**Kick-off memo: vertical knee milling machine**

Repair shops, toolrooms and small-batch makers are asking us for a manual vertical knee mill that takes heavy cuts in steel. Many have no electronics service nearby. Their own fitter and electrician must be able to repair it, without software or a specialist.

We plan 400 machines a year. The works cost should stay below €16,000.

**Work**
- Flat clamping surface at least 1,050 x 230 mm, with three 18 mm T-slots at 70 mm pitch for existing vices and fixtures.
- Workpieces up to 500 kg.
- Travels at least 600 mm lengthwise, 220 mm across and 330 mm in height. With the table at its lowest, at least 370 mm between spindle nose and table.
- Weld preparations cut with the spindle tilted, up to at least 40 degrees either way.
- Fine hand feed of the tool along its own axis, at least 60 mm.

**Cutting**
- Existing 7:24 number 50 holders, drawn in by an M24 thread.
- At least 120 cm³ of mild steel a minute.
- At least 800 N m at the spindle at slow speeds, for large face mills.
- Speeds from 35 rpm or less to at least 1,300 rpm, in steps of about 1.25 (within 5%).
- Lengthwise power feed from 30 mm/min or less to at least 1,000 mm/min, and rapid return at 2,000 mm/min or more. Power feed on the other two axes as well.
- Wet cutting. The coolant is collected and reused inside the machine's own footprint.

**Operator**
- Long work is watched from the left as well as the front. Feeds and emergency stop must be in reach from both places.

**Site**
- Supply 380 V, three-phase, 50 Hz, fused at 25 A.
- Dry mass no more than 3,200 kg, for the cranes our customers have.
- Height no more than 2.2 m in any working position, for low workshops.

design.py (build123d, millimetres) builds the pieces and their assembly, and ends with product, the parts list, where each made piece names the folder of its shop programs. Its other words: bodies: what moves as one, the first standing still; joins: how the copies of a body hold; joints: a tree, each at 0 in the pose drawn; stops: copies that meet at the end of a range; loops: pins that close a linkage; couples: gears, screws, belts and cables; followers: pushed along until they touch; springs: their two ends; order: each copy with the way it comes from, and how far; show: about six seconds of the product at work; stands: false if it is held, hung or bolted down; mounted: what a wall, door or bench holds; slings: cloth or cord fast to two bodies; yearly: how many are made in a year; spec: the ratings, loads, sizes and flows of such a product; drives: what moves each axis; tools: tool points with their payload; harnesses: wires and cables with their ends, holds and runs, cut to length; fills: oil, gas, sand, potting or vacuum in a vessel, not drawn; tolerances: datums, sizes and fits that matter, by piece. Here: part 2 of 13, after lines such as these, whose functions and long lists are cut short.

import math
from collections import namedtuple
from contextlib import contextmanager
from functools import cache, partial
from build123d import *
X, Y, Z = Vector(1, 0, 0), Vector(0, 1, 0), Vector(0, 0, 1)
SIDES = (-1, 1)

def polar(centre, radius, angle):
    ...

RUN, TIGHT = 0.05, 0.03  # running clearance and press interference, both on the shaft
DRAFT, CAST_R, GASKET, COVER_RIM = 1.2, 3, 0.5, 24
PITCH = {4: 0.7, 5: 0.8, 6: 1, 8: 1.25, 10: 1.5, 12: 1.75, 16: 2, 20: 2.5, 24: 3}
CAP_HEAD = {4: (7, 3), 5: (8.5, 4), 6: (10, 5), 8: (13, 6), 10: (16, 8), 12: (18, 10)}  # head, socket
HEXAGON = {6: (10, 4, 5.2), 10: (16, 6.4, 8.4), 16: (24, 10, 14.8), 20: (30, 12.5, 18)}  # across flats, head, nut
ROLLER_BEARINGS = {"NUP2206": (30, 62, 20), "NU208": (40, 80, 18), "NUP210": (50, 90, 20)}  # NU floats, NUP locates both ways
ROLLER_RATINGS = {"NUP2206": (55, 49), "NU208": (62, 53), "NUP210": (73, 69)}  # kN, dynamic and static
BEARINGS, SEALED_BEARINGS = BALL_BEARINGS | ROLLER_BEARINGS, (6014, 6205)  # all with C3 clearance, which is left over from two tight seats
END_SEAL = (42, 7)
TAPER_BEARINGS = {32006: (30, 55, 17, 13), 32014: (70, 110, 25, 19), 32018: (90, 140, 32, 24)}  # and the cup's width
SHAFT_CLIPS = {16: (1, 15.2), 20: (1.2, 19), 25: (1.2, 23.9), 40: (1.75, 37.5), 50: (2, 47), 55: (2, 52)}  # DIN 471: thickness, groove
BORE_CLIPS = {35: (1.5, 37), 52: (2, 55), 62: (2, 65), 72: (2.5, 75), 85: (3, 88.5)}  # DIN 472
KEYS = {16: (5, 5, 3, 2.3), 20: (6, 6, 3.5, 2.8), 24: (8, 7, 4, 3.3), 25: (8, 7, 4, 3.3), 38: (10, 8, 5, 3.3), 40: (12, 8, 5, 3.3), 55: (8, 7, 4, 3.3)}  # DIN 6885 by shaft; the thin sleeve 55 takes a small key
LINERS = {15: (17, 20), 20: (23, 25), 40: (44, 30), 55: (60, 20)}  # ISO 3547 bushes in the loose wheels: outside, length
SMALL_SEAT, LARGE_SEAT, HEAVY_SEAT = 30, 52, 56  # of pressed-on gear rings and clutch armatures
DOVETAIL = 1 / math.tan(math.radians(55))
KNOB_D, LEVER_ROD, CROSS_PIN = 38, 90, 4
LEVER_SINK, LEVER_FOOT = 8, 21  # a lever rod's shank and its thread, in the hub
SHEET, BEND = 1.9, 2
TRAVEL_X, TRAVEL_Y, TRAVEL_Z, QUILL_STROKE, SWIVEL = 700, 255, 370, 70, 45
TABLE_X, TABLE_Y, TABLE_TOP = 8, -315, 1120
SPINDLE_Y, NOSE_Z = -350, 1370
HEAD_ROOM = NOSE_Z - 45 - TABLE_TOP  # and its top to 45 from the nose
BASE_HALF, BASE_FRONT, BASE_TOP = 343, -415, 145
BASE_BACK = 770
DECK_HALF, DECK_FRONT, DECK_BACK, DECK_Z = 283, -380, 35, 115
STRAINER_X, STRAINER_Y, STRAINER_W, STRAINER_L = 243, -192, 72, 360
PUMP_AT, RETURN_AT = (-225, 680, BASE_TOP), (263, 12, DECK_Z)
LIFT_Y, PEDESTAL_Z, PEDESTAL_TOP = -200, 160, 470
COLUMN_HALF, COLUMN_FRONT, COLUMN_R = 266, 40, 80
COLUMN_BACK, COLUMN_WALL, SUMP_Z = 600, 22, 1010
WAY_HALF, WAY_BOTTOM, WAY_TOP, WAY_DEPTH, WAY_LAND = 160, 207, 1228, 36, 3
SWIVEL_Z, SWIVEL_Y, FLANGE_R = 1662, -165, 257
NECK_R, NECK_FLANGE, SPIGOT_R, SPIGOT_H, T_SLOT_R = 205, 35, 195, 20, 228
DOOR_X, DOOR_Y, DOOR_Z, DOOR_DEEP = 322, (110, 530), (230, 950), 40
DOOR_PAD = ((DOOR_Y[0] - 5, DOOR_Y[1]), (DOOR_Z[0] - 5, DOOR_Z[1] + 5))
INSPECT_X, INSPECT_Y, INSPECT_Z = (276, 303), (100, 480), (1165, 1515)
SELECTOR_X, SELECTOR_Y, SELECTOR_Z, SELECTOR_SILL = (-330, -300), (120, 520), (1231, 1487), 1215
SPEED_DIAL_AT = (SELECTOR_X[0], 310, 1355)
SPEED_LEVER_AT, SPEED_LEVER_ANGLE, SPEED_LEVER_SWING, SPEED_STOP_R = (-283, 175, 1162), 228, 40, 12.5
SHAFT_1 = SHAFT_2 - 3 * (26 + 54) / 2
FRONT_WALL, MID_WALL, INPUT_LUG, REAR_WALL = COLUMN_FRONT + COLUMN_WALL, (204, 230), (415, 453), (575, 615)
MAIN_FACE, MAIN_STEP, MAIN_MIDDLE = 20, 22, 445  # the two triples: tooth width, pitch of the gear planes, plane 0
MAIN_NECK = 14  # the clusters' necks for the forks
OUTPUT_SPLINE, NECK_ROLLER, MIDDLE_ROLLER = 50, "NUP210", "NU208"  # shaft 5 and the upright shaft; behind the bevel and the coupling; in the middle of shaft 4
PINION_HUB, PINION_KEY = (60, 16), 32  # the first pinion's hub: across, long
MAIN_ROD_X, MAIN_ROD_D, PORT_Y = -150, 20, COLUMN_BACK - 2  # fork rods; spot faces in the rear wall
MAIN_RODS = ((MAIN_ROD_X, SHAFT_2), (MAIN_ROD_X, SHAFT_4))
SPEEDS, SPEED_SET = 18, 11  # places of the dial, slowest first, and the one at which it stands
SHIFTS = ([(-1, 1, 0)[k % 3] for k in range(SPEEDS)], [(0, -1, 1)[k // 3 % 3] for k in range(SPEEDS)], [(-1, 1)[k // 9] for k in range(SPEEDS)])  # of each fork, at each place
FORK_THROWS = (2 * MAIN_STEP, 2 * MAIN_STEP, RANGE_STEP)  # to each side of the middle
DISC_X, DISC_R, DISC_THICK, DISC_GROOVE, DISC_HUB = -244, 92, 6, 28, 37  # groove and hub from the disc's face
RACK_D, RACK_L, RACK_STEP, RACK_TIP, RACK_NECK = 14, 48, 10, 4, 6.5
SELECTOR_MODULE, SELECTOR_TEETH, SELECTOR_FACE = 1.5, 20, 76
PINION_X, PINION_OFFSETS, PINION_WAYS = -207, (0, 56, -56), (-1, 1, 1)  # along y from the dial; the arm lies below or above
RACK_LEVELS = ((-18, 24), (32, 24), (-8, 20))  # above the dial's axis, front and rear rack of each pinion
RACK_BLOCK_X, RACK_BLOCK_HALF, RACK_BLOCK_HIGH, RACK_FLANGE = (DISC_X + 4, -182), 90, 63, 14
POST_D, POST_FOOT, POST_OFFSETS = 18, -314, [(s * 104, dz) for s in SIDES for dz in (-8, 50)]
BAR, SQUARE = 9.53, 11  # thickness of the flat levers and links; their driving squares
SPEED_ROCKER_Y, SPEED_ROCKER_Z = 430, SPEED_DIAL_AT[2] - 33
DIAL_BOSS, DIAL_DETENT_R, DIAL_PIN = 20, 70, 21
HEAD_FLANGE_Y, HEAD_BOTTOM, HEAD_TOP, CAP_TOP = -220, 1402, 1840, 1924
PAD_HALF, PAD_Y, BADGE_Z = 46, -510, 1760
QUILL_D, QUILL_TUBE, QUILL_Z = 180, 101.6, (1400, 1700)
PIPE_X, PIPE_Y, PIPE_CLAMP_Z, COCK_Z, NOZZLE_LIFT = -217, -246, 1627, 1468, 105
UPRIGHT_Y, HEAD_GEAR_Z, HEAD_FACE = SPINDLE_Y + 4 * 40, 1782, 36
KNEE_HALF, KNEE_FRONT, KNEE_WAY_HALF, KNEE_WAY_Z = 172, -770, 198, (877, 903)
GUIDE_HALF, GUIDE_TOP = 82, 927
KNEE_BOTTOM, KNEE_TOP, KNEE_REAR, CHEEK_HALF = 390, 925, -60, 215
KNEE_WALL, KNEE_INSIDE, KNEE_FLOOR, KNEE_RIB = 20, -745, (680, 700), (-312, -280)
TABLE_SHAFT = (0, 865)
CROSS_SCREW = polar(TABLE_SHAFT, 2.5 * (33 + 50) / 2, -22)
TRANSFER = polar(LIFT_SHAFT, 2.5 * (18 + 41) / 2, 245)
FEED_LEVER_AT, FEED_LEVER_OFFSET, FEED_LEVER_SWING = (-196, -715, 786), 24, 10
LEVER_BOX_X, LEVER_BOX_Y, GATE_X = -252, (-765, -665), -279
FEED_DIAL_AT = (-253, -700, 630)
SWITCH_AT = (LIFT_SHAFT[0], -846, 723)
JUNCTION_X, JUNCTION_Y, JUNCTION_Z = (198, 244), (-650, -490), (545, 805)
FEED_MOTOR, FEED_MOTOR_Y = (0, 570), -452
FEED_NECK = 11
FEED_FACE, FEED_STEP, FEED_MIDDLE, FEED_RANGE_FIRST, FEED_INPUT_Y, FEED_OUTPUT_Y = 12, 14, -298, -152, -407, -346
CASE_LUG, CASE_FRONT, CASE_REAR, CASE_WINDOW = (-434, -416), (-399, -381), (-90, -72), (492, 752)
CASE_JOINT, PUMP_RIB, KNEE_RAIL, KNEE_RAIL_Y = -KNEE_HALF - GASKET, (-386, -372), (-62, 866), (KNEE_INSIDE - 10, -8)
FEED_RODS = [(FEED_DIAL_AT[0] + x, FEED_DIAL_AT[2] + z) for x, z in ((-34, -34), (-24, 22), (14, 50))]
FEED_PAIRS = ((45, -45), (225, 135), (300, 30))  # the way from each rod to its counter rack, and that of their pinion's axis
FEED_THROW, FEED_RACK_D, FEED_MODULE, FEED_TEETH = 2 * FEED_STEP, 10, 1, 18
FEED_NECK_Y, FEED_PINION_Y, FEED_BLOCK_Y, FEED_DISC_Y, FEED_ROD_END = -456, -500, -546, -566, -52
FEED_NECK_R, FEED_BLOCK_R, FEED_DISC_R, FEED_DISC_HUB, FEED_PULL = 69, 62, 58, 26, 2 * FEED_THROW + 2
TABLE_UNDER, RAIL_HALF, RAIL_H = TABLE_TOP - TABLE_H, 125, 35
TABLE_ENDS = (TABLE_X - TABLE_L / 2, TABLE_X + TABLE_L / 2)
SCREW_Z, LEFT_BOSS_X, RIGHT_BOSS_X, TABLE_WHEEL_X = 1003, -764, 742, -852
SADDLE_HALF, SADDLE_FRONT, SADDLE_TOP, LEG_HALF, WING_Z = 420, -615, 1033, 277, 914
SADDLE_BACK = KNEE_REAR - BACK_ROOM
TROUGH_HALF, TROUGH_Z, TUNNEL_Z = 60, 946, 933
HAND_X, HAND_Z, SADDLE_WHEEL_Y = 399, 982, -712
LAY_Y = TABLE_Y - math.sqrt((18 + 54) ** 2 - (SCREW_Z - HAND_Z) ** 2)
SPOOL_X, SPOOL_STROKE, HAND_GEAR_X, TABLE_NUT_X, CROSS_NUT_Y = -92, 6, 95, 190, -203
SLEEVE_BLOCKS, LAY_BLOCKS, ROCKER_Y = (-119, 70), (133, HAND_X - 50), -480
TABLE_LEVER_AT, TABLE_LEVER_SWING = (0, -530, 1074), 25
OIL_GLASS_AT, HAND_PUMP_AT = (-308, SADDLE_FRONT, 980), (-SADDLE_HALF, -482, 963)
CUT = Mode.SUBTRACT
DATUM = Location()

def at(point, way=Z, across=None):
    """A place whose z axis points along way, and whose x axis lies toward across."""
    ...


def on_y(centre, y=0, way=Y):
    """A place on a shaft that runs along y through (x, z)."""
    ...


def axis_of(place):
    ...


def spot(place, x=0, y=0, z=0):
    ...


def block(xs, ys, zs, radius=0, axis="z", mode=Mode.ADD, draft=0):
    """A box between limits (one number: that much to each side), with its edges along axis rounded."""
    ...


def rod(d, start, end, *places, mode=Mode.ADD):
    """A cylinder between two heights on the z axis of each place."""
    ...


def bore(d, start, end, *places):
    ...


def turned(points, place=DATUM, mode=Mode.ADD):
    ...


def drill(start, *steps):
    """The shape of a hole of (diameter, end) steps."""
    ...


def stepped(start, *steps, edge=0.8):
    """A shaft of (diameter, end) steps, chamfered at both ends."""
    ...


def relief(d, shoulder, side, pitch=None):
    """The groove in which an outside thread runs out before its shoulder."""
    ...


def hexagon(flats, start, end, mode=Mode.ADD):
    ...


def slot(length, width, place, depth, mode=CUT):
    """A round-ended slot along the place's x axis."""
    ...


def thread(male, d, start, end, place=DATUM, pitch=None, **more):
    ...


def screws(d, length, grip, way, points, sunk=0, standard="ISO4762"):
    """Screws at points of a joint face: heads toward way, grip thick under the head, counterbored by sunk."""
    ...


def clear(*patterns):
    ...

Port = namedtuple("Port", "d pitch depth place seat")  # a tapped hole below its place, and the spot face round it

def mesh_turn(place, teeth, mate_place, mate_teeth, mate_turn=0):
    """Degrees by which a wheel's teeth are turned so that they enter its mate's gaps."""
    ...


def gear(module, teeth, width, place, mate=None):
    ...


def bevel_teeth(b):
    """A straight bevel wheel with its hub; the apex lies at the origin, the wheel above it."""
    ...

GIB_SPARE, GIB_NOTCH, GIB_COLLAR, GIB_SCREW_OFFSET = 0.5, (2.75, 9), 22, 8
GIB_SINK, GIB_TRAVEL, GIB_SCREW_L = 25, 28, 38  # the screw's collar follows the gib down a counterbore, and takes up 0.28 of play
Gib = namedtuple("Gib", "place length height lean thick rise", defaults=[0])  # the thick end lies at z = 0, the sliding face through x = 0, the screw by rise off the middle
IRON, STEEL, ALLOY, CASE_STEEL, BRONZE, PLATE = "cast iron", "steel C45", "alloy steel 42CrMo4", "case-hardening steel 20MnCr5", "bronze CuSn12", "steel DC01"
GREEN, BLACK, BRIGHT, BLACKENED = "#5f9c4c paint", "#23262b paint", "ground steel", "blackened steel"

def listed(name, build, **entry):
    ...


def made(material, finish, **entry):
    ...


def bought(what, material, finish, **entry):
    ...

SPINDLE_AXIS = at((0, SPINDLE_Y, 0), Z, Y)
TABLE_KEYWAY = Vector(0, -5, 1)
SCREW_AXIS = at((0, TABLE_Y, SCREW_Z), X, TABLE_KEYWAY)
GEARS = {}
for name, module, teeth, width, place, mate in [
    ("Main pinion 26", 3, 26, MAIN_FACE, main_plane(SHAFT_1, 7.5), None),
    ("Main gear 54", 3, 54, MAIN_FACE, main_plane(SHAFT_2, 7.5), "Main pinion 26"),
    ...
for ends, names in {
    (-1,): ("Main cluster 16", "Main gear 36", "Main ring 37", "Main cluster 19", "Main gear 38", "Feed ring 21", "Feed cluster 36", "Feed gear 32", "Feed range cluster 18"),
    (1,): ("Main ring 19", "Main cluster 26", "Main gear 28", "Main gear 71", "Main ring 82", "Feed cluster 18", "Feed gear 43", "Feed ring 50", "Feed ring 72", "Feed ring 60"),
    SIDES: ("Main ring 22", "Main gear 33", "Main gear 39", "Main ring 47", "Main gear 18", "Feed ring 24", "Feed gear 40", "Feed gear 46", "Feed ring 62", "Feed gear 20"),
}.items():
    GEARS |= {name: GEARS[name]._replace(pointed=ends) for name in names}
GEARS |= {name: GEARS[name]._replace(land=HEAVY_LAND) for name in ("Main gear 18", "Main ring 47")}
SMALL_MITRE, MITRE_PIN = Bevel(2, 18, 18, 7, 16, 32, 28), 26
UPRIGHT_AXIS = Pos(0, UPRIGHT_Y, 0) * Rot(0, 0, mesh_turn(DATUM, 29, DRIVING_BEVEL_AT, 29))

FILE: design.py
SLIDING_MITRE_AT = on_y(TABLE_SHAFT, TABLE_Y)
STUB_AT = Pos(0, TABLE_Y, TABLE_SHAFT[1]) * Rot(0, 0, mesh_turn(DATUM, 20, SLIDING_MITRE_AT, 20))
STUB_MITRE_AT = STUB_AT * Pos(0, 0, SCREW_Z - TABLE_SHAFT[1]) * Rot(180, 0, 0)
CLUTCH_MITRE_AT = at((0, TABLE_Y, SCREW_Z), -X, TABLE_KEYWAY)
CLUTCH_MITRE_TURN = mesh_turn(CLUTCH_MITRE_AT, 32, STUB_MITRE_AT, 32)
HAND_AXIS = at((HAND_X, LAY_Y, HAND_Z), -Y) * Rot(0, 0, -9)
LAY_AXIS = at((HAND_X, LAY_Y, HAND_Z), -X, Z)
LAY_AXIS *= Rot(0, 0, mesh_turn(LAY_AXIS, 18, HAND_AXIS, 18))

GEARS["Head gear 40"] = gear(4, 40, HEAD_FACE, UPRIGHT_AXIS * Pos(0, 0, HEAD_GEAR_Z))
GEARS["Drive sleeve"] = gear(4, 40, HEAD_FACE, SPINDLE_AXIS * Pos(0, 0, HEAD_GEAR_Z), GEARS["Head gear 40"])
GEARS["Hand pinion 18"] = gear(2, 18, 16, LAY_AXIS * Pos(0, 0, HAND_X - HAND_GEAR_X))
GEARS["Hand gear 54"] = gear(2, 54, 20, SCREW_AXIS * Pos(0, 0, HAND_GEAR_X), GEARS["Hand pinion 18"])


def gear_faces(name, shift=0):
    """The two faces of a wheel on a shaft along y, each with its outer side."""
    g = GEARS[name]
    return [(g.place.position.Y + shift + s * g.width / 2, s) for s in SIDES]


PINION_CLIP, HEAVY_STOP = gear_faces("Main pinion 26", -PINION_HUB[1])[0], gear_faces("Main gear 39", MAIN_NECK)[1][0]
# Circlips hold the fixed wheels and end the clusters' travel.
CLIPS = {
    "Main shaft 2": [*gear_faces("Main gear 54"), gear_faces("Main gear 39")[0], gear_faces("Main gear 36")[1]],
    "Main shaft 3": [face for n in (36, 33, 39, 18, 28) for face in gear_faces(f"Main gear {n}")],
    "Main shaft 4": [gear_faces("Main gear 28")[0], gear_faces("Main gear 71")[0], gear_faces("Main gear 38", MAIN_NECK)[1]],
    "Main shaft 5": [*gear_faces("Main gear 71"), *gear_faces("Main gear 38")],
    "Feed shaft 1": [gear_faces("Feed gear 43")[0], gear_faces("Feed gear 46")[1]],
    "Feed shaft 2": [face for n in (43, 40, 46, 20, 32) for face in gear_faces(f"Feed gear {n}")],
    "Feed shaft 3": [gear_faces("Feed gear 46", -FEED_NECK)[0], gear_faces("Feed gear 32")[1], gear_faces("Feed ring 72")[0], gear_faces("Feed sleeve 30", FEED_NECK)[1]],
}

# Each fork's eye runs on its cluster, beside one wheel: between two rings, or on a neck with a circlip.
Fork = namedtuple("Fork", "rod wheel side width eye")
FORKS = {"Main fork 1": Fork(MAIN_RODS[0], "Main ring 22", 1, 3 * MAIN_STEP - MAIN_FACE, LARGE_SEAT),
         "Main fork 2": Fork(MAIN_RODS[1], "Main cluster 26", 1, 8, 50),
         "Main fork 3": Fork(MAIN_RODS[1], "Main ring 82", 1, 8, 50),
         "Feed fork 1": Fork(FEED_RODS[0], "Feed ring 24", -1, 3 * FEED_STEP - FEED_FACE, SMALL_SEAT),
         "Feed fork 2": Fork(FEED_RODS[1], "Feed cluster 36", -1, 7, 25),
         "Feed fork 3": Fork(FEED_RODS[2], "Feed ring 60", 1, 7, 25)}


def eye_place(name):
    """The face against which a fork's eye lies; z leads away from the wheel."""
    f = FORKS[name]
    return at(spot(GEARS[f.wheel].place, z=f.side * GEARS[f.wheel].width / 2), f.side * Y)


def fork_place(name):
    eye, (x, z) = eye_place(name), FORKS[name].rod
    on_rod = Vector(x, eye.position.Y, z)
    return at(on_rod, axis_of(eye), eye.position - on_rod)


# Speed selector: the lever draws the disc off six racks, the dial turns it, and the lever presses it home. Each rack's stepped tip meets
# metal, a small hole or a large one. A pair of racks turns a pinion, whose arm moves one fork and holds it there.
DIAL_AXIS = at(SPEED_DIAL_AT, -X)
DISC_AT = at((DISC_X, *SPEED_DIAL_AT[1:]), -X)
PINION_R = SELECTOR_MODULE * SELECTOR_TEETH / 2
RACK_PITCH_LINE = RACK_D / 2 - SELECTOR_MODULE
ARM_SWING = math.degrees(RACK_STEP / PINION_R)
ARM_RADII = [throw / math.sin(RACK_STEP / PINION_R) for throw in FORK_THROWS]
PINION_PLACES = [at((PINION_X, SPEED_DIAL_AT[1] + dy, SPEED_DIAL_AT[2]), way * Z, polar((0, 0), 1, shifts[SPEED_SET] * ARM_SWING))
                 for dy, way, shifts in zip(PINION_OFFSETS, PINION_WAYS, SHIFTS)]
RACK_PLACES = [[at((DISC_X + RUN + RACK_STEP * (1 - s * shifts[SPEED_SET]), pinion.position.Y + s * (PINION_R + RACK_PITCH_LINE), SPEED_DIAL_AT[2] + dz), X, -s * Y)
                for s, dz in zip(SIDES, levels)] for pinion, levels, shifts in zip(PINION_PLACES, RACK_LEVELS, SHIFTS)]
ARM_PLACES = [pinion * Pos(0, 0, RACK_BLOCK_HIGH + RUN) for pinion in PINION_PLACES]
LINK_LEVEL = RACK_BLOCK_HIGH + 20  # the forks' pads, from the dial's axis
LINK_PLACES = [at((MAIN_ROD_X, spot(arm, radius).Y, spot(pinion, z=LINK_LEVEL).Z), -axis_of(pinion)) for pinion, arm, radius in zip(PINION_PLACES, ARM_PLACES, ARM_RADII)]
FORK_HUB_L, FORK_HUBS = 76, ((46, -30), (0, 76), (8, -68))  # each hub from its fork's flat back to its other end
POST_PLACES = [at((POST_FOOT, SPEED_DIAL_AT[1] + dy, SPEED_DIAL_AT[2] + dz), X) for dy, dz in POST_OFFSETS]
SPEED_CRANK_AT = Pos(*SPEED_LEVER_AT[:2], SPEED_ROCKER_Z - BAR - 0.5) * Rot(0, 0, 90 - SPEED_LEVER_SWING / 2)
SPEED_CRANK_PIN = SPEED_CRANK_AT * Pos(ARM_RADII[2], 0, 0.5)
SPEED_ROCKER_AT = at((SPEED_LEVER_AT[0], SPEED_ROCKER_Y, SPEED_ROCKER_Z), Z, SPEED_CRANK_PIN.position - Vector(SPEED_LEVER_AT[0], SPEED_ROCKER_Y))
DISC_PIN = Pos(DISC_X - DISC_GROOVE, SPEED_DIAL_AT[1], SPEED_ROCKER_Z)
DIAL_DETENT = at(spot(DIAL_AXIS, y=-DIAL_DETENT_R, z=-1.4), X)
LEVER_DETENT = at((SPEED_LEVER_AT[0], SPEED_LEVER_AT[1] - 9.5, SELECTOR_SILL + 28), -Y)
LEVER_KEEP = at((SPEED_LEVER_AT[0], SPEED_LEVER_AT[1], SELECTOR_SILL + 9), -X)

# Feed selector: the knob is pulled out, turned and pushed home, and its disc sets three pairs of racks likewise. One rack of each pair carries its fork.
FEED_DIAL_AXIS = at(FEED_DIAL_AT, -Y)
FEED_DISC_AT = FEED_DIAL_AXIS * Pos(0, 0, FEED_DIAL_AT[1] - FEED_DISC_Y)
FEED_PINION_R, FEED_PITCH_LINE = FEED_MODULE * FEED_TEETH / 2, FEED_RACK_D / 2 - FEED_MODULE
FEED_RACK_PLACES, FEED_PINION_PLACES = [], []
for (x, z), angles in zip(FEED_RODS, FEED_PAIRS):
    across, out = (X.rotate(Axis.Y, -angle) for angle in angles)
    middle = Vector(x, 0, z) + across * (FEED_PINION_R + FEED_PITCH_LINE)
    FEED_RACK_PLACES.append([at(middle + across * s * (FEED_PINION_R + FEED_PITCH_LINE), Y, -s * across) for s in SIDES])
    FEED_PINION_PLACES.append(at(middle + Y * FEED_PINION_Y, out, across))

KNEE_GIB = Gib(at((-WAY_HALF - RUN + DOVETAIL * (19.5 - WAY_LAND), 19.5, KNEE_TOP), Z, -X), KNEE_TOP - KNEE_BOTTOM, 32, DOVETAIL, 16)
SADDLE_GIB = Gib(at((GUIDE_HALF + RUN, SADDLE_FRONT, 916), -Y), SADDLE_BACK - SADDLE_FRONT, 25, 0, 11, 3)
TABLE_GIB = Gib(at((SADDLE_HALF, TABLE_Y - RAIL_HALF - RUN + DOVETAIL * RAIL_H / 2, TABLE_UNDER - RAIL_H / 2), X, -Y), 2 * SADDLE_HALF, 34, DOVETAIL, 17)

# ---------------------------------------------------------------- screw patterns
COLUMN_BOLTS = screws(20, 65, 35, Z, [(s * 170, y, BASE_TOP) for s in SIDES for y in (170, 270, 370, 470)], standard="ISO4017")
STRAINER_SCREWS = screws(5, 12, 1.52, Z, [(s * STRAINER_X, STRAINER_Y + t * (STRAINER_L / 2 - 14), DECK_Z) for s in SIDES for t in SIDES])
WING_SCREWS = screws(6, 16, SHEET, Z, [(s * 328, y, BASE_TOP) for s in SIDES for y in (-320, 80)])
APRON_SCREWS = screws(6, 16, SHEET, Z, [(0, -392, BASE_TOP)])
PUMP_SCREWS = screws(6, 20, 10, Z, [(*polar(PUMP_AT, 57.5, 45 + 90 * k), BASE_TOP) for k in range(4)])
MAIN_MOTOR_BOLTS = screws(12, 30, 14, Y, [(x, REAR_WALL[1], z) for x, z in (polar((0, SHAFT_1), 132.5, 45 + 90 * k) for k in range(4))])
OIL_PUMP_SCREWS = screws(6, 20, 10, -Y, [(s * 46, MID_WALL[0], SHAFT_1) for s in SIDES])
INSPECT_SCREWS = screws(8, 30, 17, X, [(INSPECT_X[0], y, z) for y in (INSPECT_Y[0] + 40, sum(INSPECT_Y) / 2, INSPECT_Y[1] - 40) for z in (INSPECT_Z[0] + 12, INSPECT_Z[1] - 12)], 12)
SELECTOR_SCREWS = screws(8, 30, 17, -X, [(SELECTOR_X[1], y, z) for y in (SELECTOR_Y[0] + 80, sum(SELECTOR_Y) / 2, SELECTOR_Y[1] - 80) for z in (SELECTOR_Z[0] + 12, SELECTOR_Z[1] - 12)]
                         + [(SELECTOR_X[1], y, sum(SELECTOR_Z) / 2) for y in (SELECTOR_Y[0] + 12, SELECTOR_Y[1] - 12)], 14)
LINK_SCREWS = [screws(6, 20, BAR, axis_of(place), [(MAIN_ROD_X, y, place.position.Z) for y in ys], standard="ISO10642")
               for place, ys in zip(LINK_PLACES, ((436, 466), (388, 410), (164, 190)))]
HINGE_PLACES = [at((s * (DOOR_X + 1), DOOR_Y[1] + 7, z), s * Z, s * X) for s in SIDES for z in (DOOR_Z[0] + 120, DOOR_Z[1] - 120)]
HINGE_SCREWS = screws(5, 12, 3, Y, [spot(place, -18, -7, t * 18) for place in HINGE_PLACES for t in SIDES])
LOCK_PLACES = [at((s * (DOOR_X + 1 + DOOR_DEEP), DOOR_Y[0] + 58, sum(DOOR_Z) / 2), s * X, -Y) for s in SIDES]
CAM_SWITCH_PLACES = [at((-DOOR_X - 1 - DOOR_DEEP, y, DOOR_Z[1] - 110), -X) for y in (240, 320, 400)]
SIDE_BUTTONS = {name: at((-DOOR_X - 1 - DOOR_DEEP, 172, DOOR_Z[1] - 75 - 55 * k), -X) for k, name in enumerate(("Emergency stop", "Stop button", "Start button"))}  # this start button switches the control on
PANEL_X, PANEL_Y, PANEL_Z = 130, (160, 480), (290, 890)
RAIL_HEIGHTS, DUCT_HEIGHTS, RAIL_L, RAIL_Y, DUCT_W, DUCT_H = (370, 550, 750), (450, 642, 858), 250, 310, 30, 60
PANEL_SCREWS = [screws(6, 16, SHEET, s * X, [(s * PANEL_X, y, z) for y in (PANEL_Y[0] + 15, PANEL_Y[1] - 15) for z in (PANEL_Z[0] + 15, PANEL_Z[1] - 15)]) for s in SIDES]
RAIL_PLACES, DUCT_PLACES = ([at((PANEL_X + SHEET, RAIL_Y, z), X) for z in heights] for heights in (RAIL_HEIGHTS, DUCT_HEIGHTS))
RISER_L = DUCT_HEIGHTS[2] - DUCT_HEIGHTS[0] + DUCT_W - 8
RISER_AT = at((PANEL_X + SHEET, RAIL_Y + (RAIL_L + DUCT_W) / 2 + 1, DUCT_HEIGHTS[0] + (RISER_L - DUCT_W) / 2), X, Z)
RAIL_SCREWS = screws(4, 8, 1, Z, [(s * 110, 0, 0) for s in SIDES])
EARTH_PLACES = [at((s * PANEL_X, PANEL_Y[1] + 10, PANEL_Z[0] + 15), s * X) for s in SIDES]
EARTH_SCREWS = [screws(6, 16, 1.6, axis_of(place), [place.position]) for place in EARTH_PLACES]
DOOR_INSIDE = DOOR_X + 1 + DOOR_DEEP - SHEET
DOOR_STUDS = [at((s * DOOR_INSIDE, DOOR_Y[1] - 60, z), -s * X) for s, z in zip(SIDES, (850, 560))]
EARTH_STUD_L = 18
DOOR_EARTHS = [place * Pos(0, 0, EARTH_STUD_L) for place in DOOR_STUDS]
DOOR_TIES = ([at(DOOR_STUDS[0].position - Z * 190, X, Z), *[at((-DOOR_INSIDE, place.position.Y + 30, 730), X, -Y) for place in CAM_SWITCH_PLACES[::-1]]],
             [at(DOOR_STUDS[1].position - Z * 60, -X, Z)])
BAY_TIE = at((-PANEL_X - SHEET, PANEL_Y[1] - 11, DUCT_HEIGHTS[0]), -X)
LAMP_TIE, SILL_TIE = at((-138, 505, BASE_TOP + COLUMN_BOLTS.grip), Z, Y), at((275, 400, DOOR_Z[0] + 30), Z, X + Y)
OIL_LINE_TIE = at((138, MID_WALL[0], 1385), -Y, Z)
LAMP_AT = Vector(4 - FLANGE_R, SWIVEL_Y + NECK_FLANGE / 2, 1640)
COLUMN_PLUG_AT = at((262, COLUMN_FRONT, 520), -Y, -Z)
HOSE_CLIP_AT = at((-COLUMN_HALF, 340, 1090), -X)
Lead = namedtuple("Lead", "kind d gland x clips clip_x", defaults=[172])  # cables through the column's rear wall, and the heights of their clips on it
LEADS = {"Mains": Lead("4x4 cable", 11.4, 25, -10, ()), "Motor": Lead("4x4 cable", 11.4, 25, 150, (480, 800)),
         "Pump": Lead("4x1 cable", 7, 16, -80, ()), "Lamp": Lead("2x1.5 cable", 7, 16, -130, (480, 860, 1340)), "Brake": Lead("2x1.5 cable", 7, 16, 70, (480, 800), 110)}
GLAND_PLACES = {name: at((lead.x, PORT_Y, 235), Y) for name, lead in LEADS.items()}
CLIP_PLACES = {name: [at((math.copysign(lead.clip_x, lead.x), COLUMN_BACK, z), Y, math.copysign(1, -lead.x) * Z) for z in lead.clips] for name, lead in LEADS.items()}
CLIP_PLACES["Lamp"] += [at((-288, y, SELECTOR_Z[1]), Z, -Y) for y in (470, 190)]
CLIP_PLACES["Mains"] += [at((LEADS["Mains"].x, BASE_BACK - 25, BASE_TOP), Z, Y)]
CLIP_SCREW = screws(5, 12, 2, Z, [(0, 16, 0)])
LAMP_SCREWS = screws(5, 12, 4, -X, [LAMP_AT + Z * z for z in (-20, 46)])

BEVEL_FRAME_SCREWS = screws(10, 25, 9, Y, [(s * 135, SWIVEL_Y, SWIVEL_Z + t * 85) for s in SIDES for t in SIDES], 12)
FRAME_DOWELS = [on_y((s * 160, SWIVEL_Z), SWIVEL_Y + SPIGOT_H - 51) for s in SIDES]  # they keep the spigot on the swivel axis, and take the tooth forces
HEAD_CAP_SCREWS = screws(8, 30, 17, Z, [(*polar((0, SPINDLE_Y), 103, 45 + 90 * k), HEAD_TOP) for k in range(4)], 75)
NOSE_CAP_T = 11
NOSE_CAP_SCREWS = screws(6, 16, NOSE_CAP_T - 6.5, -Z, [spot(SPINDLE_AXIS, *polar((0, 0), 80, 30 + 60 * k), QUILL_Z[0]) for k in range(6)], 7.5)
DRIVE_KEY_SCREWS = screws(10, 25, 13, -Z, [spot(SPINDLE_AXIS, s * 50, 0, NOSE_Z + 12.5) for s in SIDES], 13)
QUILL_BRACKET_SCREWS = screws(10, 25, 4, -Y, [(s * 35, PAD_Y, z) for s in SIDES for z in (1418, 1477)], 11)
QUILL_BRACKET_DOWELS = [on_y((s * 35, 1512), PAD_Y + 10, -Y) for s in SIDES]
DEPTH_PLATE_SCREWS = screws(5, 12, 3.04, -Y, [(s * 33, PAD_Y, z) for s in SIDES for z in (1555, 1672)])
PIPE_CLAMP_SCREWS = screws(5, 16, 8, -Y, [(PIPE_X + s * 17, HEAD_FLANGE_Y, PIPE_CLAMP_Z) for s in SIDES])

PEDESTAL_SCREWS = screws(12, 30, 12, Z, [(*polar((0, LIFT_Y), 66, 90 * k), PEDESTAL_Z) for k in (0, 1, 2)], 9)
LIFT_NUT_SCREWS = screws(6, 20, 8, Z, [(*polar((0, LIFT_Y), 39, 45 + 90 * k), PEDESTAL_TOP) for k in range(4)], 7)
LIFT_NUT_FLANGE_D, LIFT_NUT_FLANGE_T = 92, 14
LIFT_OILER_AT = at((LIFT_NUT_FLANGE_D / 2, 0, PEDESTAL_TOP + LIFT_NUT_FLANGE_T / 2), X)  # feeds the lift nut's thread
STRIP_SCREWS = screws(12, 80, -KNEE_REAR, -Y, [(194, 0, KNEE_BOTTOM + 40 + 100 * k) for k in range(5)])
STRIP_DOWELS = [on_y((194, KNEE_BOTTOM + z), 25, -Y) for z in (90, 290, 390)]  # they take the side thrust of the dovetail
FEED_MOTOR_BOLTS = screws(10, 25, 11 + GASKET, -Y, [(x, FEED_MOTOR_Y, z) for x, z in (polar(FEED_MOTOR, 82.5, 45 + 90 * k) for k in range(4))], standard="ISO4017")
MOTOR_COVER_SCREWS = screws(6, 16, 3.04, -Y, [(-154, KNEE_FRONT, 688), (150, KNEE_FRONT, 551)])
FEED_CASE_SCREWS = screws(8, 30, 14, -X, [(-KNEE_HALF, y, z) for y in (-430, -310, -190, -71) for z in (CASE_WINDOW[0] - 18, CASE_WINDOW[1] + 18)])
FEED_CASE_DOWELS = [at((10 - KNEE_HALF, y, z + s * 18), -X) for s, y, z in zip(SIDES, (-130, -370), CASE_WINDOW)]
TRANSFER_SCREWS = screws(8, 30, 20, -Z, [(TRANSFER[0] + s * 26, y, KNEE_FLOOR[1]) for s in SIDES for y in (-620, -500)])
SHAFT_CAP_SCREWS = screws(6, 16, 5, -Y, [(x, KNEE_FRONT, z) for x, z in (polar(TABLE_SHAFT, 48, a) for a in (30, 150, 270))], 8)
CROSS_HOUSING_SCREWS = screws(6, 16, 5, -Y, [(x, KNEE_FRONT, z) for x, z in (polar(CROSS_SCREW, 57, a) for a in (90, 210, 330))], 8)
TOP_COVER_SCREWS = screws(4, 12, 3.04, Z, [(s * 60, y, GUIDE_TOP) for s in SIDES for y in (-757, -518)], standard="ISO10642")
LEVER_BOX_SCREWS = screws(8, 30, 17, -X, [(-KNEE_HALF, y, 708) for y in (-735, -685)], 40)
REAR_BOX_SCREWS = screws(8, 30, 18, -X, [(-KNEE_HALF, FEED_LEVER_AT[1] + s * 38, 820) for s in SIDES], 62)
CROSS_SWITCH_PLACES = [at((-KNEE_HALF, y, 821), -X) for y in (-630, TRAVEL_Y - 636)]  # the rear one
CROSS_SWITCH_SCREWS = screws(5, 16, 8, Z, [(s * 15, s * 22, 0) for s in SIDES], 68)
# A limit switch on the knee meets a dog on the column 10 before each end of the travel.
HEIGHT_SWITCH_AT, KNEE_DOG = at((CHEEK_HALF, 31.5, 730), X, -Y), (40, 20, 8, 20)  # the dog: foot, top, height, slope
HEIGHT_SWITCH_SCREWS = screws(5, 16, 8, X, [spot(HEIGHT_SWITCH_AT, 8, s * 12.5) for s in SIDES], 8)
KNEE_DOG_PORTS = [Port(10, 1.5, 16, at((CHEEK_HALF + 8, 49, HEIGHT_SWITCH_AT.position.Z + z), -Y), KNEE_DOG[0] + 2) for z in (HEAD_ROOM - TRAVEL_Z - 4, HEAD_ROOM + 4)]
HEIGHT_GLAND_AT, HEIGHT_TIE = at((KNEE_HALF, -150, 730), X), at((40, -100, KNEE_FLOOR[1]), Z, X)
# Half way through its stroke, each selector passes a switch that inches its motor, so that the teeth find their gaps.
INCH_FLAT = 13.5  # from the speed lever's axis; the switch is free on this flat while the lever is shut, and the round hub presses it by 2.5
SPEED_INCH_AT = at((SPEED_LEVER_AT[0] + 8, SPEED_LEVER_AT[1] + INCH_FLAT + 12, SELECTOR_SILL - 28), -X, Y)
SPEED_INCH_SCREWS = screws(5, 16, 8, -X, [spot(SPEED_INCH_AT, 8, s * 12.5) for s in SIDES], 8)
INCH_GLAND_AT, INCH_TIES = Pos(-294, 230, DOOR_PAD[1][1]), [at((-160, FRONT_WALL, z), Y, -Z) for z in (760, 400)]
FEED_INCH = Port(12, 1, 8, at((FEED_DIAL_AT[0], FEED_DISC_Y - 20, FEED_DIAL_AT[2] + 1 - FEED_NECK_R), -Z), 20)
FEED_NECK_SCREWS = screws(8, 30, 16, -Y, [(x, FEED_NECK_Y, z) for x, z in (polar(FEED_DIAL_AT[::2], 78, a) for a in (60, 180, 300))])
KNEE_PUMP_SCREWS = screws(6, 20, 10, Y, [(s * 46, PUMP_RIB[1], FEED_MOTOR[1]) for s in SIDES])
LEVER_BOARD_X, LEVER_BOARD_D, BOARD = -238, 54, 1.6
LEVER_BOARD_SCREWS = screws(4, 8, BOARD, -X, [(LEVER_BOARD_X, *polar(FEED_LEVER_AT[1:], 22, a)) for a in (45, 225)])
STRIP_AT, STRIP_POLES, STRIP_PITCH, STRIP_HALF = at((JUNCTION_X[0], -570, 715), X, Z), 16, 6, 11
TERMINAL_STRIP_SCREWS = screws(4, 8, 2, X, [spot(STRIP_AT, s * 54) for s in SIDES])
KNEE_EARTH_SCREWS = screws(6, 16, 1.6, X, [(JUNCTION_X[0], y, 610) for y in (-555, -528)])  # earth, and the clutches' return
FEED_FILLER_AT = at((-322, -590, 678), -X)
GATE_SCREWS = screws(5, 16, 9, -X, [(LEVER_BOX_X, *polar(FEED_LEVER_AT[1:], 32, a)) for a in (45, 225)], 19)
SWITCH_BRACKET_SCREWS = screws(6, 16, 3.04, -Y, [(SWITCH_AT[0], KNEE_FRONT, SWITCH_AT[2] + s * 12) for s in SIDES], 80)
SWITCH_SCREWS = screws(5, 16, 10, -Y, [(SWITCH_AT[0] + s * 15, SWITCH_AT[1], SWITCH_AT[2] + t * 30) for s in SIDES for t in SIDES], 30)  # EN 50041, 30 x 60
DISTRIBUTOR_AT, DISTRIBUTOR_PORTS = at((-116, -682, KNEE_FLOOR[0]), -Z), [Pos(0, s * 22, 32) for s in (*SIDES, 0)]
DISTRIBUTOR_SCREWS = screws(5, 16, 8, -Z, [spot(DISTRIBUTOR_AT, y=s * 43) for s in SIDES], 14)
KNEE_TIES = [at((112, -625, KNEE_FLOOR[0]), -Z, -Y), at((30, -756, KNEE_FLOOR[0]), -Z, -X)]
CLUTCH_PLUG_AT = at((-218, -365, CASE_WINDOW[0] - 8), -Z)
JUNCTION_SCREWS = screws(6, 20, 8, X, [(JUNCTION_X[0], y, z) for y in (JUNCTION_Y[0] + 12, JUNCTION_Y[1] - 12) for z in (JUNCTION_Z[0] + 12, JUNCTION_Z[1] - 40)], 39)

KNEE_FLOOR_TIE = at((-10, -700, KNEE_FLOOR[1]), Z, -X)
KEEPER_SCREWS = screws(12, 30, 7, -Z, [(s * 245, y, KNEE_WAY_Z[0]) for s in SIDES for y in (SADDLE_FRONT + 25, SADDLE_FRONT + 160, SADDLE_BACK - 160, SADDLE_BACK - 25)], 14)
CARRIER_SCREWS = screws(8, 30, 13, Z, [(s * 30, TABLE_Y + 51, TUNNEL_Z) for s in SIDES])
CROSS_BRACKET_SCREWS = screws(12, 80, 60, Z, [(x, CROSS_NUT_Y + s * 16, TUNNEL_Z) for x in (-50, 41) for s in SIDES], 50)
CROSS_BRACKET_DOWELS = [Pos(x, CROSS_NUT_Y, TUNNEL_Z - 14) for x in (-30, 22)]
SLEEVE_BLOCK_SCREWS = screws(8, 30, 20, Z, [(x, TABLE_Y + s * 47, TROUGH_Z) for x in SLEEVE_BLOCKS for s in SIDES], 5)
NUT_BLOCK_SCREWS = screws(10, 25, 10, Z, [(TABLE_NUT_X + t * 20, TABLE_Y + s * 47, TROUGH_Z) for t in SIDES for s in SIDES], 15)
SLEEVE_BLOCK_PLACES = [Pos(x, TABLE_Y, TROUGH_Z) * Rot(0, 0, turn) for x, turn in zip(SLEEVE_BLOCKS, (180, 0))]  # each with its oil jet toward the mitres
NUT_BLOCK_AT, LAY_BLOCK_PLACES = Pos(TABLE_NUT_X, TABLE_Y, TROUGH_Z), [Pos(x, LAY_Y, TROUGH_Z) for x in LAY_BLOCKS]
SLEEVE_DOWELS, NUT_DOWELS = [Pos(4, 0, -9)], [Pos(6, s * 47, -9) for s in SIDES]
BLOCK_DOWELS = [*[place * dowel for place in SLEEVE_BLOCK_PLACES for dowel in SLEEVE_DOWELS], *[NUT_BLOCK_AT * dowel for dowel in NUT_DOWELS]]
SLEEVE_OIL, NUT_OIL = Pos(-9, 0, 0), Pos(-6, 0, 0)  # where the oil enters each block's foot
BLOCK_OIL = [*[place * SLEEVE_OIL for place in SLEEVE_BLOCK_PLACES], NUT_BLOCK_AT * NUT_OIL, *LAY_BLOCK_PLACES]
SECOND_FLANGE, ADJUSTER_DROP, ADJUSTER_COLLAR = (76, 26), 43, (17, 5)  # of the second table nut; its adjusting screw lies so far under the axis
ADJUSTER_AT = on_y((TABLE_NUT_X + 30 + SECOND_FLANGE[1] / 2, SCREW_Z - ADJUSTER_DROP), TABLE_Y)
ADJUSTER_PORT = Port(20, PITCH[20], 40, ADJUSTER_AT * Pos(0, 0, SADDLE_BACK - TABLE_Y), 0)
LAY_BLOCK_SCREWS = screws(6, 20, 10, Z, [(x + t * 11, LAY_Y - 23, TROUGH_Z) for x in LAY_BLOCKS for t in SIDES], 5)
WIPER_PLACES = [at((s * 157, y, KNEE_WAY_Z[1] + 8), way, way.cross(-Z)) for y, way in ((SADDLE_FRONT, -Y), (SADDLE_BACK - 12, Y)) for s in SIDES]
WIPER_SCREWS = screws(5, 16, 4 + SHEET, Z, [(s * 28, 0, 0) for s in SIDES])
KNEE_WIPER_PLACES = [Pos(s * 144, -8, KNEE_TOP) for s in SIDES]  # on the column's ways, beside the way cover's lip
CAM_COVER_SCREWS = screws(5, 12, 3.04, -Y, [(x, SADDLE_FRONT, z) for x in (-113, 0, 113) for z in (942, 1015)[not x:]])
GUARD_SCREWS = screws(5, 12, 1.21, X, [(SADDLE_HALF, y, 936) for y in (-406, -379)])
SMALL_COVER_SCREWS = screws(4, 8, 3.04, -Y, [(x, SADDLE_FRONT, z) for x in (-197, -136) for z in (928, 987)])
BUTTON_PLATE_SCREWS = screws(5, 12, SHEET, -Y, [(x, SADDLE_FRONT, z) for x in (174, 336) for z in (936, 1007)])
HAND_PUMP_SCREWS = screws(6, 20, 9, -X, [Vector(HAND_PUMP_AT) + Z * (s * 28) for s in SIDES], 8)
LEVER_SWITCH_PLACES = [at((s * 36.5, TABLE_LEVER_AT[1], TROUGH_Z), Z, s * X) for s in SIDES]
LEVER_SWITCH_SCREWS = screws(5, 16, 8, Z, [spot(place, 8, s * 12.5) for place in LEVER_SWITCH_PLACES for s in SIDES], 8)
BELLOWS_Y = -16
BELLOWS_SCREWS = [screws(5, 12, 3, way, [(s * 92, y, GUIDE_TOP + 18) for s in SIDES]) for y, way in ((SADDLE_BACK, Y), (BELLOWS_Y, -Y))]
BRACKET_DOWELS = [[at((x - s * 12, TABLE_Y + t * 102, TABLE_UNDER + 22), s * X) for t in SIDES] for s, x in zip(SIDES, TABLE_ENDS)]
BRACKET_SCREWS = [screws(10, 25, 9, s * X, [(x, TABLE_Y + y, TABLE_UNDER + 22) for y in (-125, -80, 80, 125)], 29) for s, x in zip(SIDES, TABLE_ENDS)]


def seen_from(place, pattern):
    """A screw pattern in the coordinates of the piece that stands at place."""
    return pattern._replace(places=[place.inverse() * p for p in pattern.places])

def carried_to(places, pattern):
    return pattern._replace(places=[place * p for place in places for p in pattern.places])


# ---------------------------------------------------------------- standard parts
def make_screw(standard, d, length):
    with BuildPart() as screw:
        if standard == "ISO4017":
            stepped(-length, (d, 1), edge=0.5)
            hexagon(HEXAGON[d][0], 0, HEXAGON[d][1])
        elif standard == "ISO4026":
            stepped(-length, (d, 0), edge=0.5)
            hexagon(d / 2, -d / 2, 0, CUT)
        elif standard == "ISO10642":
            turned([(0, -length), (d / 2, -length), (d / 2, -0.62 * d), (1.12 * d, 0), (0, 0)])
            hexagon(0.6 * d, -0.4 * d, 0, CUT)
        else:
            stepped(-length, (d, 0), (CAP_HEAD[d][0], d), edge=0.5)
            hexagon(CAP_HEAD[d][1], 0.45 * d, d, CUT)
    return screw.part


def make_ring(inside, outside, height):
    with BuildPart() as ring:
        rod(outside, 0, height)
        if inside:
            bore(inside, 0, height)
    return ring.part


Spring = namedtuple("Spring", "wire outside coils free fitted")


def coil_spring(s):
    """Drawn as the room that its coils take when fitted"""
    return make_ring(s.outside - 2 * s.wire, s.outside, s.fitted)


def make_nut(d):
    with BuildPart() as nut:
        hexagon(HEXAGON[d][0], 0, HEXAGON[d][2])
        bore(d, 0, 2 * d)
    return nut.part


@bought("ISO7040 M10", "mild steel", "zinc steel")
def make_nylon_insert_nut():
    height = 11.4
    with BuildPart() as nut:
        hexagon(HEXAGON[10][0], 0, HEXAGON[10][2])
        turned([(0, 0), (7.5, 0), (7.5, height, 1.5), (0, height)])  # the collar that holds the nylon ring
        bore(10, 0, height)
    return nut.part


listed("Large washer", partial(make_ring, 11, 34, 3), bought="large washer DIN 440 R, 11 x 34 x 3", material="mild steel", finish="zinc steel")


def make_lock_nut(d, outside, height):
    with BuildPart() as nut:
        stepped(0, (outside, height))
        bore(d, 0, height)
        with PolarLocations(outside / 2, 4):
            Box(4, 6, 2 * height, mode=CUT)
    return nut.part


def make_circlip(inside, outside, thick):
    with BuildPart() as clip:
        rod(outside, 0, thick)
        bore(inside, 0, thick)
        block((-outside, 0), inside / 14, (0, thick), mode=CUT)
    return clip.part


def make_key(width, height, length):
    with BuildPart() as key:
        slot(length, width, DATUM, height, Mode.ADD)
    return key.part


def make_taper_ring(code, cup):
    """The cup's back lies on z = 0; the cone is drawn with its rollers."""
    d, outside, width, cup_width = TAPER_BEARINGS[code]
    race = lambda z: outside / 2 - 0.08 * (outside - d) - 0.25 * (cup_width - z)
    rib = d / 2 + 0.2 * (outside - d)
    with BuildPart() as ring:
        if cup:
            turned([(race(0), 0), (outside / 2, 0), (outside / 2, cup_width), (race(cup_width), cup_width)])
        else:
            turned([(d / 2, 0.5), (race(0.5) - 0.02, 0.5), (race(cup_width) - 0.02, cup_width), (rib, cup_width + 1), (rib, width), (d / 2, width)])
    return ring.part


def screw_piece(standard, d, length):
    kind = {"ISO4762": "Cap screw", "ISO4017": "Hex bolt", "ISO4026": "Set screw", "ISO10642": "Countersunk screw"}[standard]
    return listed(f"{kind} M{d}x{length}", partial(make_screw, standard, d, length), bought=f"{standard} M{d}x{length}", finish=BLACKENED)


def nut_piece(d):
    return listed(f"Nut M{d}", partial(make_nut, d), bought=f"ISO4032 M{d}")


def washer_piece(d):
    return listed(f"Washer M{d}", partial(make_ring, *{6: (6.4, 12, 1.6), 10: (10.5, 20, 2), 16: (17, 30, 3)}[d]), bought=f"ISO7089 M{d}")


def dowel_piece(d, length):
    """The largest, which also stop the slides, are hardened."""
    hardened = {"bought": f"hardened dowel pin {d} m6 x {length}, steel, ISO 8734", "material": "bearing steel 100Cr6", "finish": BRIGHT}
    return listed(f"Dowel {d}x{length}", partial(make_ring, 0, d + TIGHT / 2 * (d == 16), length), **(hardened if d == 16 else {"bought": f"ISO2338 {d}x{length}"}))


def lock_nut_piece(d):
    outside, height, pitch = {30: (45, 9, 1.5), 70: (92, 14, 2)}[d]
    return listed(f"Lock nut KMK{d // 5}", partial(make_lock_nut, d, outside, height), bought=f"bearing lock nut KMK{d // 5} with locking insert, M{d} x {pitch}",
                  material=STEEL, finish=BLACKENED, threads=[thread(False, d, 0, height, pitch=pitch)])


def shaft_clip_piece(d):
    thick, root = SHAFT_CLIPS[d]
    return listed(f"Shaft circlip {d}", partial(make_circlip, root, round(1.1 * d + 1.5, 1), thick), bought=f"shaft circlip DIN 471 {d} x {thick}",
                  material="spring steel", finish=BLACKENED, flexible=True)


def bore_clip_piece(d):
    thick, root = BORE_CLIPS[d]
    return listed(f"Bore circlip {d}", partial(make_circlip, round(0.9 * d - 1), root, thick), bought=f"bore circlip DIN 472 {d} x {thick}",
                  material="spring steel", finish=BLACKENED, flexible=True)


def key_piece(d, length):
    width, height, _, _ = KEYS[d]
    return listed(f"Key {width}x{height}x{length}", partial(make_key, width, height, length), bought=f"parallel key DIN6885 A {width} x {height} x {length}, steel C45",
                  material=STEEL, finish="steel")


def bush_piece(d, outside, length):
    return listed(f"Bush {d}x{outside}x{length}", partial(make_ring, d, outside, length), bought=f"sintered bronze bush {d} x {outside} x {length}",
                  material="sintered bronze", finish="bronze")


def liner_piece(d):
    outside, length = LINERS[d]
    return listed(f"Bush {d}x{outside}x{length}", partial(make_ring, d + RUN, outside, length), bought=f"rolled bronze bush ISO 3547, {d} x {outside} x {length}",
                  material="phosphor bronze", finish="bronze")


def make_race(code, outer):
    """The balls or rollers run in the inner ring's groove; an NU bearing has none, and floats."""
    d, outside, width = BEARINGS[code]
    gap, groove = 0.03 * outer, 0 if code == MIDDLE_ROLLER else 1.5
    split, rim = round(d + 0.32 * (outside - d), 1) / 2 + gap, (outside if outer else d) / 2
    track = [(split, width / 4 + gap), (split - groove, width / 4 + gap), (split - groove, 0.75 * width - gap), (split, 0.75 * width - gap)]
    with BuildPart() as ring:
        turned([(rim, 0), (split, 0), *track * bool(groove), (split, width), (rim, width)])
    return ring.part


def bearing_pieces(code):
    """The outer and the inner ring; balls and rollers are drawn as one with a ring"""
    if code in TAPER_BEARINGS:
        what = "taper roller bearing {}, {} x {} x {}".format(code, *TAPER_BEARINGS[code])
        return [listed(f"Bearing {code} {part}", partial(make_taper_ring, code, part == "cup"), bought=what, material="bearing steel 100Cr6", finish=BRIGHT) for part in ("cup", "cone")]
    d, outside, width = BEARINGS[code]
    entry = {"bought": f"BEARING {code}"}
    if code in ROLLER_BEARINGS:
        what = "cylindrical roller bearing {} C3, {} x {} x {}, {} kN, static {} kN".format(code, d, outside, width, *ROLLER_RATINGS[code])
        entry = {"bought": what, "material": "bearing steel 100Cr6", "finish": BRIGHT}
    if code in SEALED_BEARINGS:
        entry = {"bought": f"sealed ball bearing {code}-2RS C3, {d} x {outside} x {width}, greased for life", "material": "bearing steel 100Cr6", "finish": BRIGHT}
    return [listed(f"Bearing {code} {part}", partial(make_race, code, part == "outer"), **entry) for part in ("outer", "inner")]


def make_shaft_seal(d, outside, width):
    with BuildPart() as seal:
        turned([(d / 2 + 1.5, 0), (outside / 2, 0), (outside / 2, width), (outside / 2 - 2, width), (outside / 2 - 2, 2), (d / 2 + 4, 2), (d / 2 + 3, width - 1), (d / 2, width - 1), (d / 2, width - 2)])
    return seal.part


def seal_piece(d, outside, width):
    return listed(f"Shaft seal {d}x{outside}", partial(make_shaft_seal, d - 0.6, outside + 0.3, width), bought=f"radial shaft seal DIN 3760 A {d} x {outside} x {width}, NBR",
                  material="rubber NBR", finish="black rubber")


def make_hose_clip(d):
    with BuildPart() as clip:
        block(6, (0, 23), (0, 2))
        rod(d + 4, -6, 6, clip_eye(d))
        bore(d, -6, 6, clip_eye(d))
        clear(CLIP_SCREW)
    return clip.part


def clip_eye(d):
    return at((0, 0, d / 2 + 2.5), X)


@bought("end cap seal VK 42 x 7, NBR", "rubber NBR", "black rubber")
def make_end_seal():
    d, width = END_SEAL
    with BuildPart() as seal:
        stepped(0, (d + 0.3, width))
        bore(d - 4, 0, width - 2)
    return seal.part


@bought("screw plug DIN 908 M24 x 1.5 with sealing ring", "mild steel", "zinc steel", threads=[thread(True, 24, -10, 0, pitch=1.5)])
def make_screw_plug():
    with BuildPart() as plug:
        stepped(-10, (24, 0), (29, 4), edge=0.5)
        hexagon(12, -3.5, 4, CUT)
    return plug.part


@bought("ball knob 38, M10, red", "bakelite", "#e0142c plastic", threads=[thread(False, 10, 0, 16)])
def make_ball_knob():
    with BuildPart() as knob:
        with Locations((0, 0, 17)):
            Sphere(KNOB_D / 2)
        bore(KNOB_D, -5, 0)
        bore(10, 0, 16)
    return knob.part


# ---------------------------------------------------------------- motors: the flange's face on z = 0, the key and the terminal box toward +x
Motor = namedtuple("Motor", "flange thick circle hole spigot step neck shaft long key body length box_top box brake")
MAIN_MOTOR = Motor(300, 14, 265, 14.5, 230, 4, 230, 38, 80, 70, 258, 520, 188, 120, 95)  # IEC 132 B5
SMALL_MOTOR = Motor(200, 11, 165, 12, 130, 3.5, 137, 24, 50, 40, 174, 283, 134, 98, 0)  # IEC 90 B5
MAIN_MOTOR_NAME = "three-phase flange motor 7.5 kW 380 V 15.4 A, 1450 rpm, frame 132M B5, with spring-set brake 110 N m and its 380 V rectifier"
FEED_MOTOR_NAME = "three-phase flange motor 1.5 kW 380 V 3.7 A, 1420 rpm, frame 90L B5, oil-tight flange with shaft seal"


def motor_box_z(m):
    return -0.19 * m.body - m.thick - 0.62 * m.box


MOTOR_GLAND = at((155, -MAIN_MOTOR.box / 2 - 22, motor_box_z(MAIN_MOTOR)), -Y)
BRAKE_GLAND = Pos(0, 0, -38) * MOTOR_GLAND


def motor_housing(m):
    front, back, box_z = -0.19 * m.body - m.thick, 0.4 * m.body + m.brake - m.length, motor_box_z(m)
    with BuildPart() as housing:
        with BuildSketch(Plane.XY.offset(back)):
            Circle(0.44 * m.body)
            with PolarLocations(0.45 * m.body, 36):
                Rectangle(0.1 * m.body, 0.018 * m.body)  # cooling fins
        extrude(amount=front - back - 1)
        stepped(front - 0.12 * m.body, (0.96 * m.body, front), (m.neck, -m.thick), (m.flange, 0), (m.spigot, m.step))
        with PolarLocations(m.circle / 2, 4, 45):
            Cylinder(m.hole / 2, 2 * m.thick, mode=CUT)
        block((0.4 * m.body, m.box_top), m.box / 2, (box_z - m.box / 2, box_z + m.box / 2), 8, "x")
        if m is MAIN_MOTOR:
            rod(28, -24, 0, MOTOR_GLAND)
            rod(19, -24, 0, BRAKE_GLAND)
            rod(0.8 * m.body, back - m.brake, back)  # the brake, under the cowl
        bore(m.shaft + 0.1, -m.length, m.step)
        add(motor_cowl(m))
    return housing.part


def motor_cowl(m):
    with BuildPart(mode=Mode.PRIVATE) as cowl:
        rim = 0.4 * m.body + m.brake - m.length
        turned([(0, -m.length), (m.body / 2, -m.length, 0.05 * m.body), (m.body / 2, rim), (0.47 * m.body, rim), (0.47 * m.body, 3 - m.length), (0, 3 - m.length)])
        with BuildSketch(Plane.XY.offset(-m.length)):
            with PolarLocations(0.27 * m.body, 24):
                Rectangle(0.22 * m.body, 6)  # air grille
        extrude(amount=4, mode=CUT)
    return cowl.part


def motor_shaft(m):
    width, height, depth, _ = KEYS[m.shaft]
    with BuildPart() as shaft:
        stepped(0.1 * m.body - m.length, (m.shaft, m.long))
        slot(m.key, width, at((m.shaft / 2 - depth, 0, m.long / 2), X, Z), height, Mode.ADD)
        with Locations((0, 0, 0.2 * m.body - m.length)):
            Cylinder(0.1 * m.body, 0.16 * m.body)
            with PolarLocations(0.22 * m.body, 7):
                Box(0.28 * m.body, 3, 0.16 * m.body)  # fan
    return shaft.part


for title, motor, what, masses in (("Main", MAIN_MOTOR, MAIN_MOTOR_NAME, (55200, 5800)), ("Feed", SMALL_MOTOR, FEED_MOTOR_NAME, (13650, 1350))):
    listed(f"{title} motor housing", partial(motor_housing, motor), bought=what, material="aluminium", finish=GREEN, grams=masses[0])
    listed(f"{title} motor shaft", partial(motor_shaft, motor), bought=what, material=STEEL, finish="steel", grams=masses[1])


# ---------------------------------------------------------------- pieces that several modules share
@made(STEEL, BLACKENED, threads=[thread(True, 8, -GIB_SCREW_L, 0)])
def make_gib_screw():
    with BuildPart() as screw:
        stepped(-GIB_SCREW_L, (8, 0), (6.2, GIB_TRAVEL - GIB_SINK), (GIB_COLLAR, GIB_NOTCH[1]))
        block(0.8, 13, (7, 9), mode=CUT)
    return screw.part


def lever_rod(length):
    with BuildPart() as lever:
        stepped(-LEVER_FOOT, (10, -LEVER_SINK), (12 - RUN, length), (10, length + 14))
        relief(10, -LEVER_SINK, -1)
        relief(10, length, 1)
    return lever.part


def lever_threads(length):
    return [thread(True, 10, -LEVER_FOOT, -LEVER_SINK - 3), thread(True, 10, length + 3, length + 14)]


def lever_socket(place):
    """The bore carries a lever rod's shank, and the thread behind it only keeps the rod in."""
    add(drill(20, (12, -LEVER_SINK), (10, -LEVER_FOOT - 3), (8.5, -LEVER_FOOT - 9)).moved(place), mode=CUT)


def socket_thread(place):
    return thread(False, 10, -LEVER_FOOT - 3, -LEVER_SINK, place)


@made(STEEL, "chrome", threads=lever_threads(LEVER_ROD))
def make_lever_rod():
    return lever_rod(LEVER_ROD)


@made(CASE_STEEL, "steel")
def make_small_mitre():
    with BuildPart() as mitre:
        bevel_teeth(SMALL_MITRE)
        bore(16, 0, SMALL_MITRE.back)
        bore(CROSS_PIN, -20, 20, at((0, 0, MITRE_PIN), X))
    return mitre.part


HUB_L, FRONT_DISH, TABLE_DISH, HANDLE_THREAD = 40, 36, 52, 8
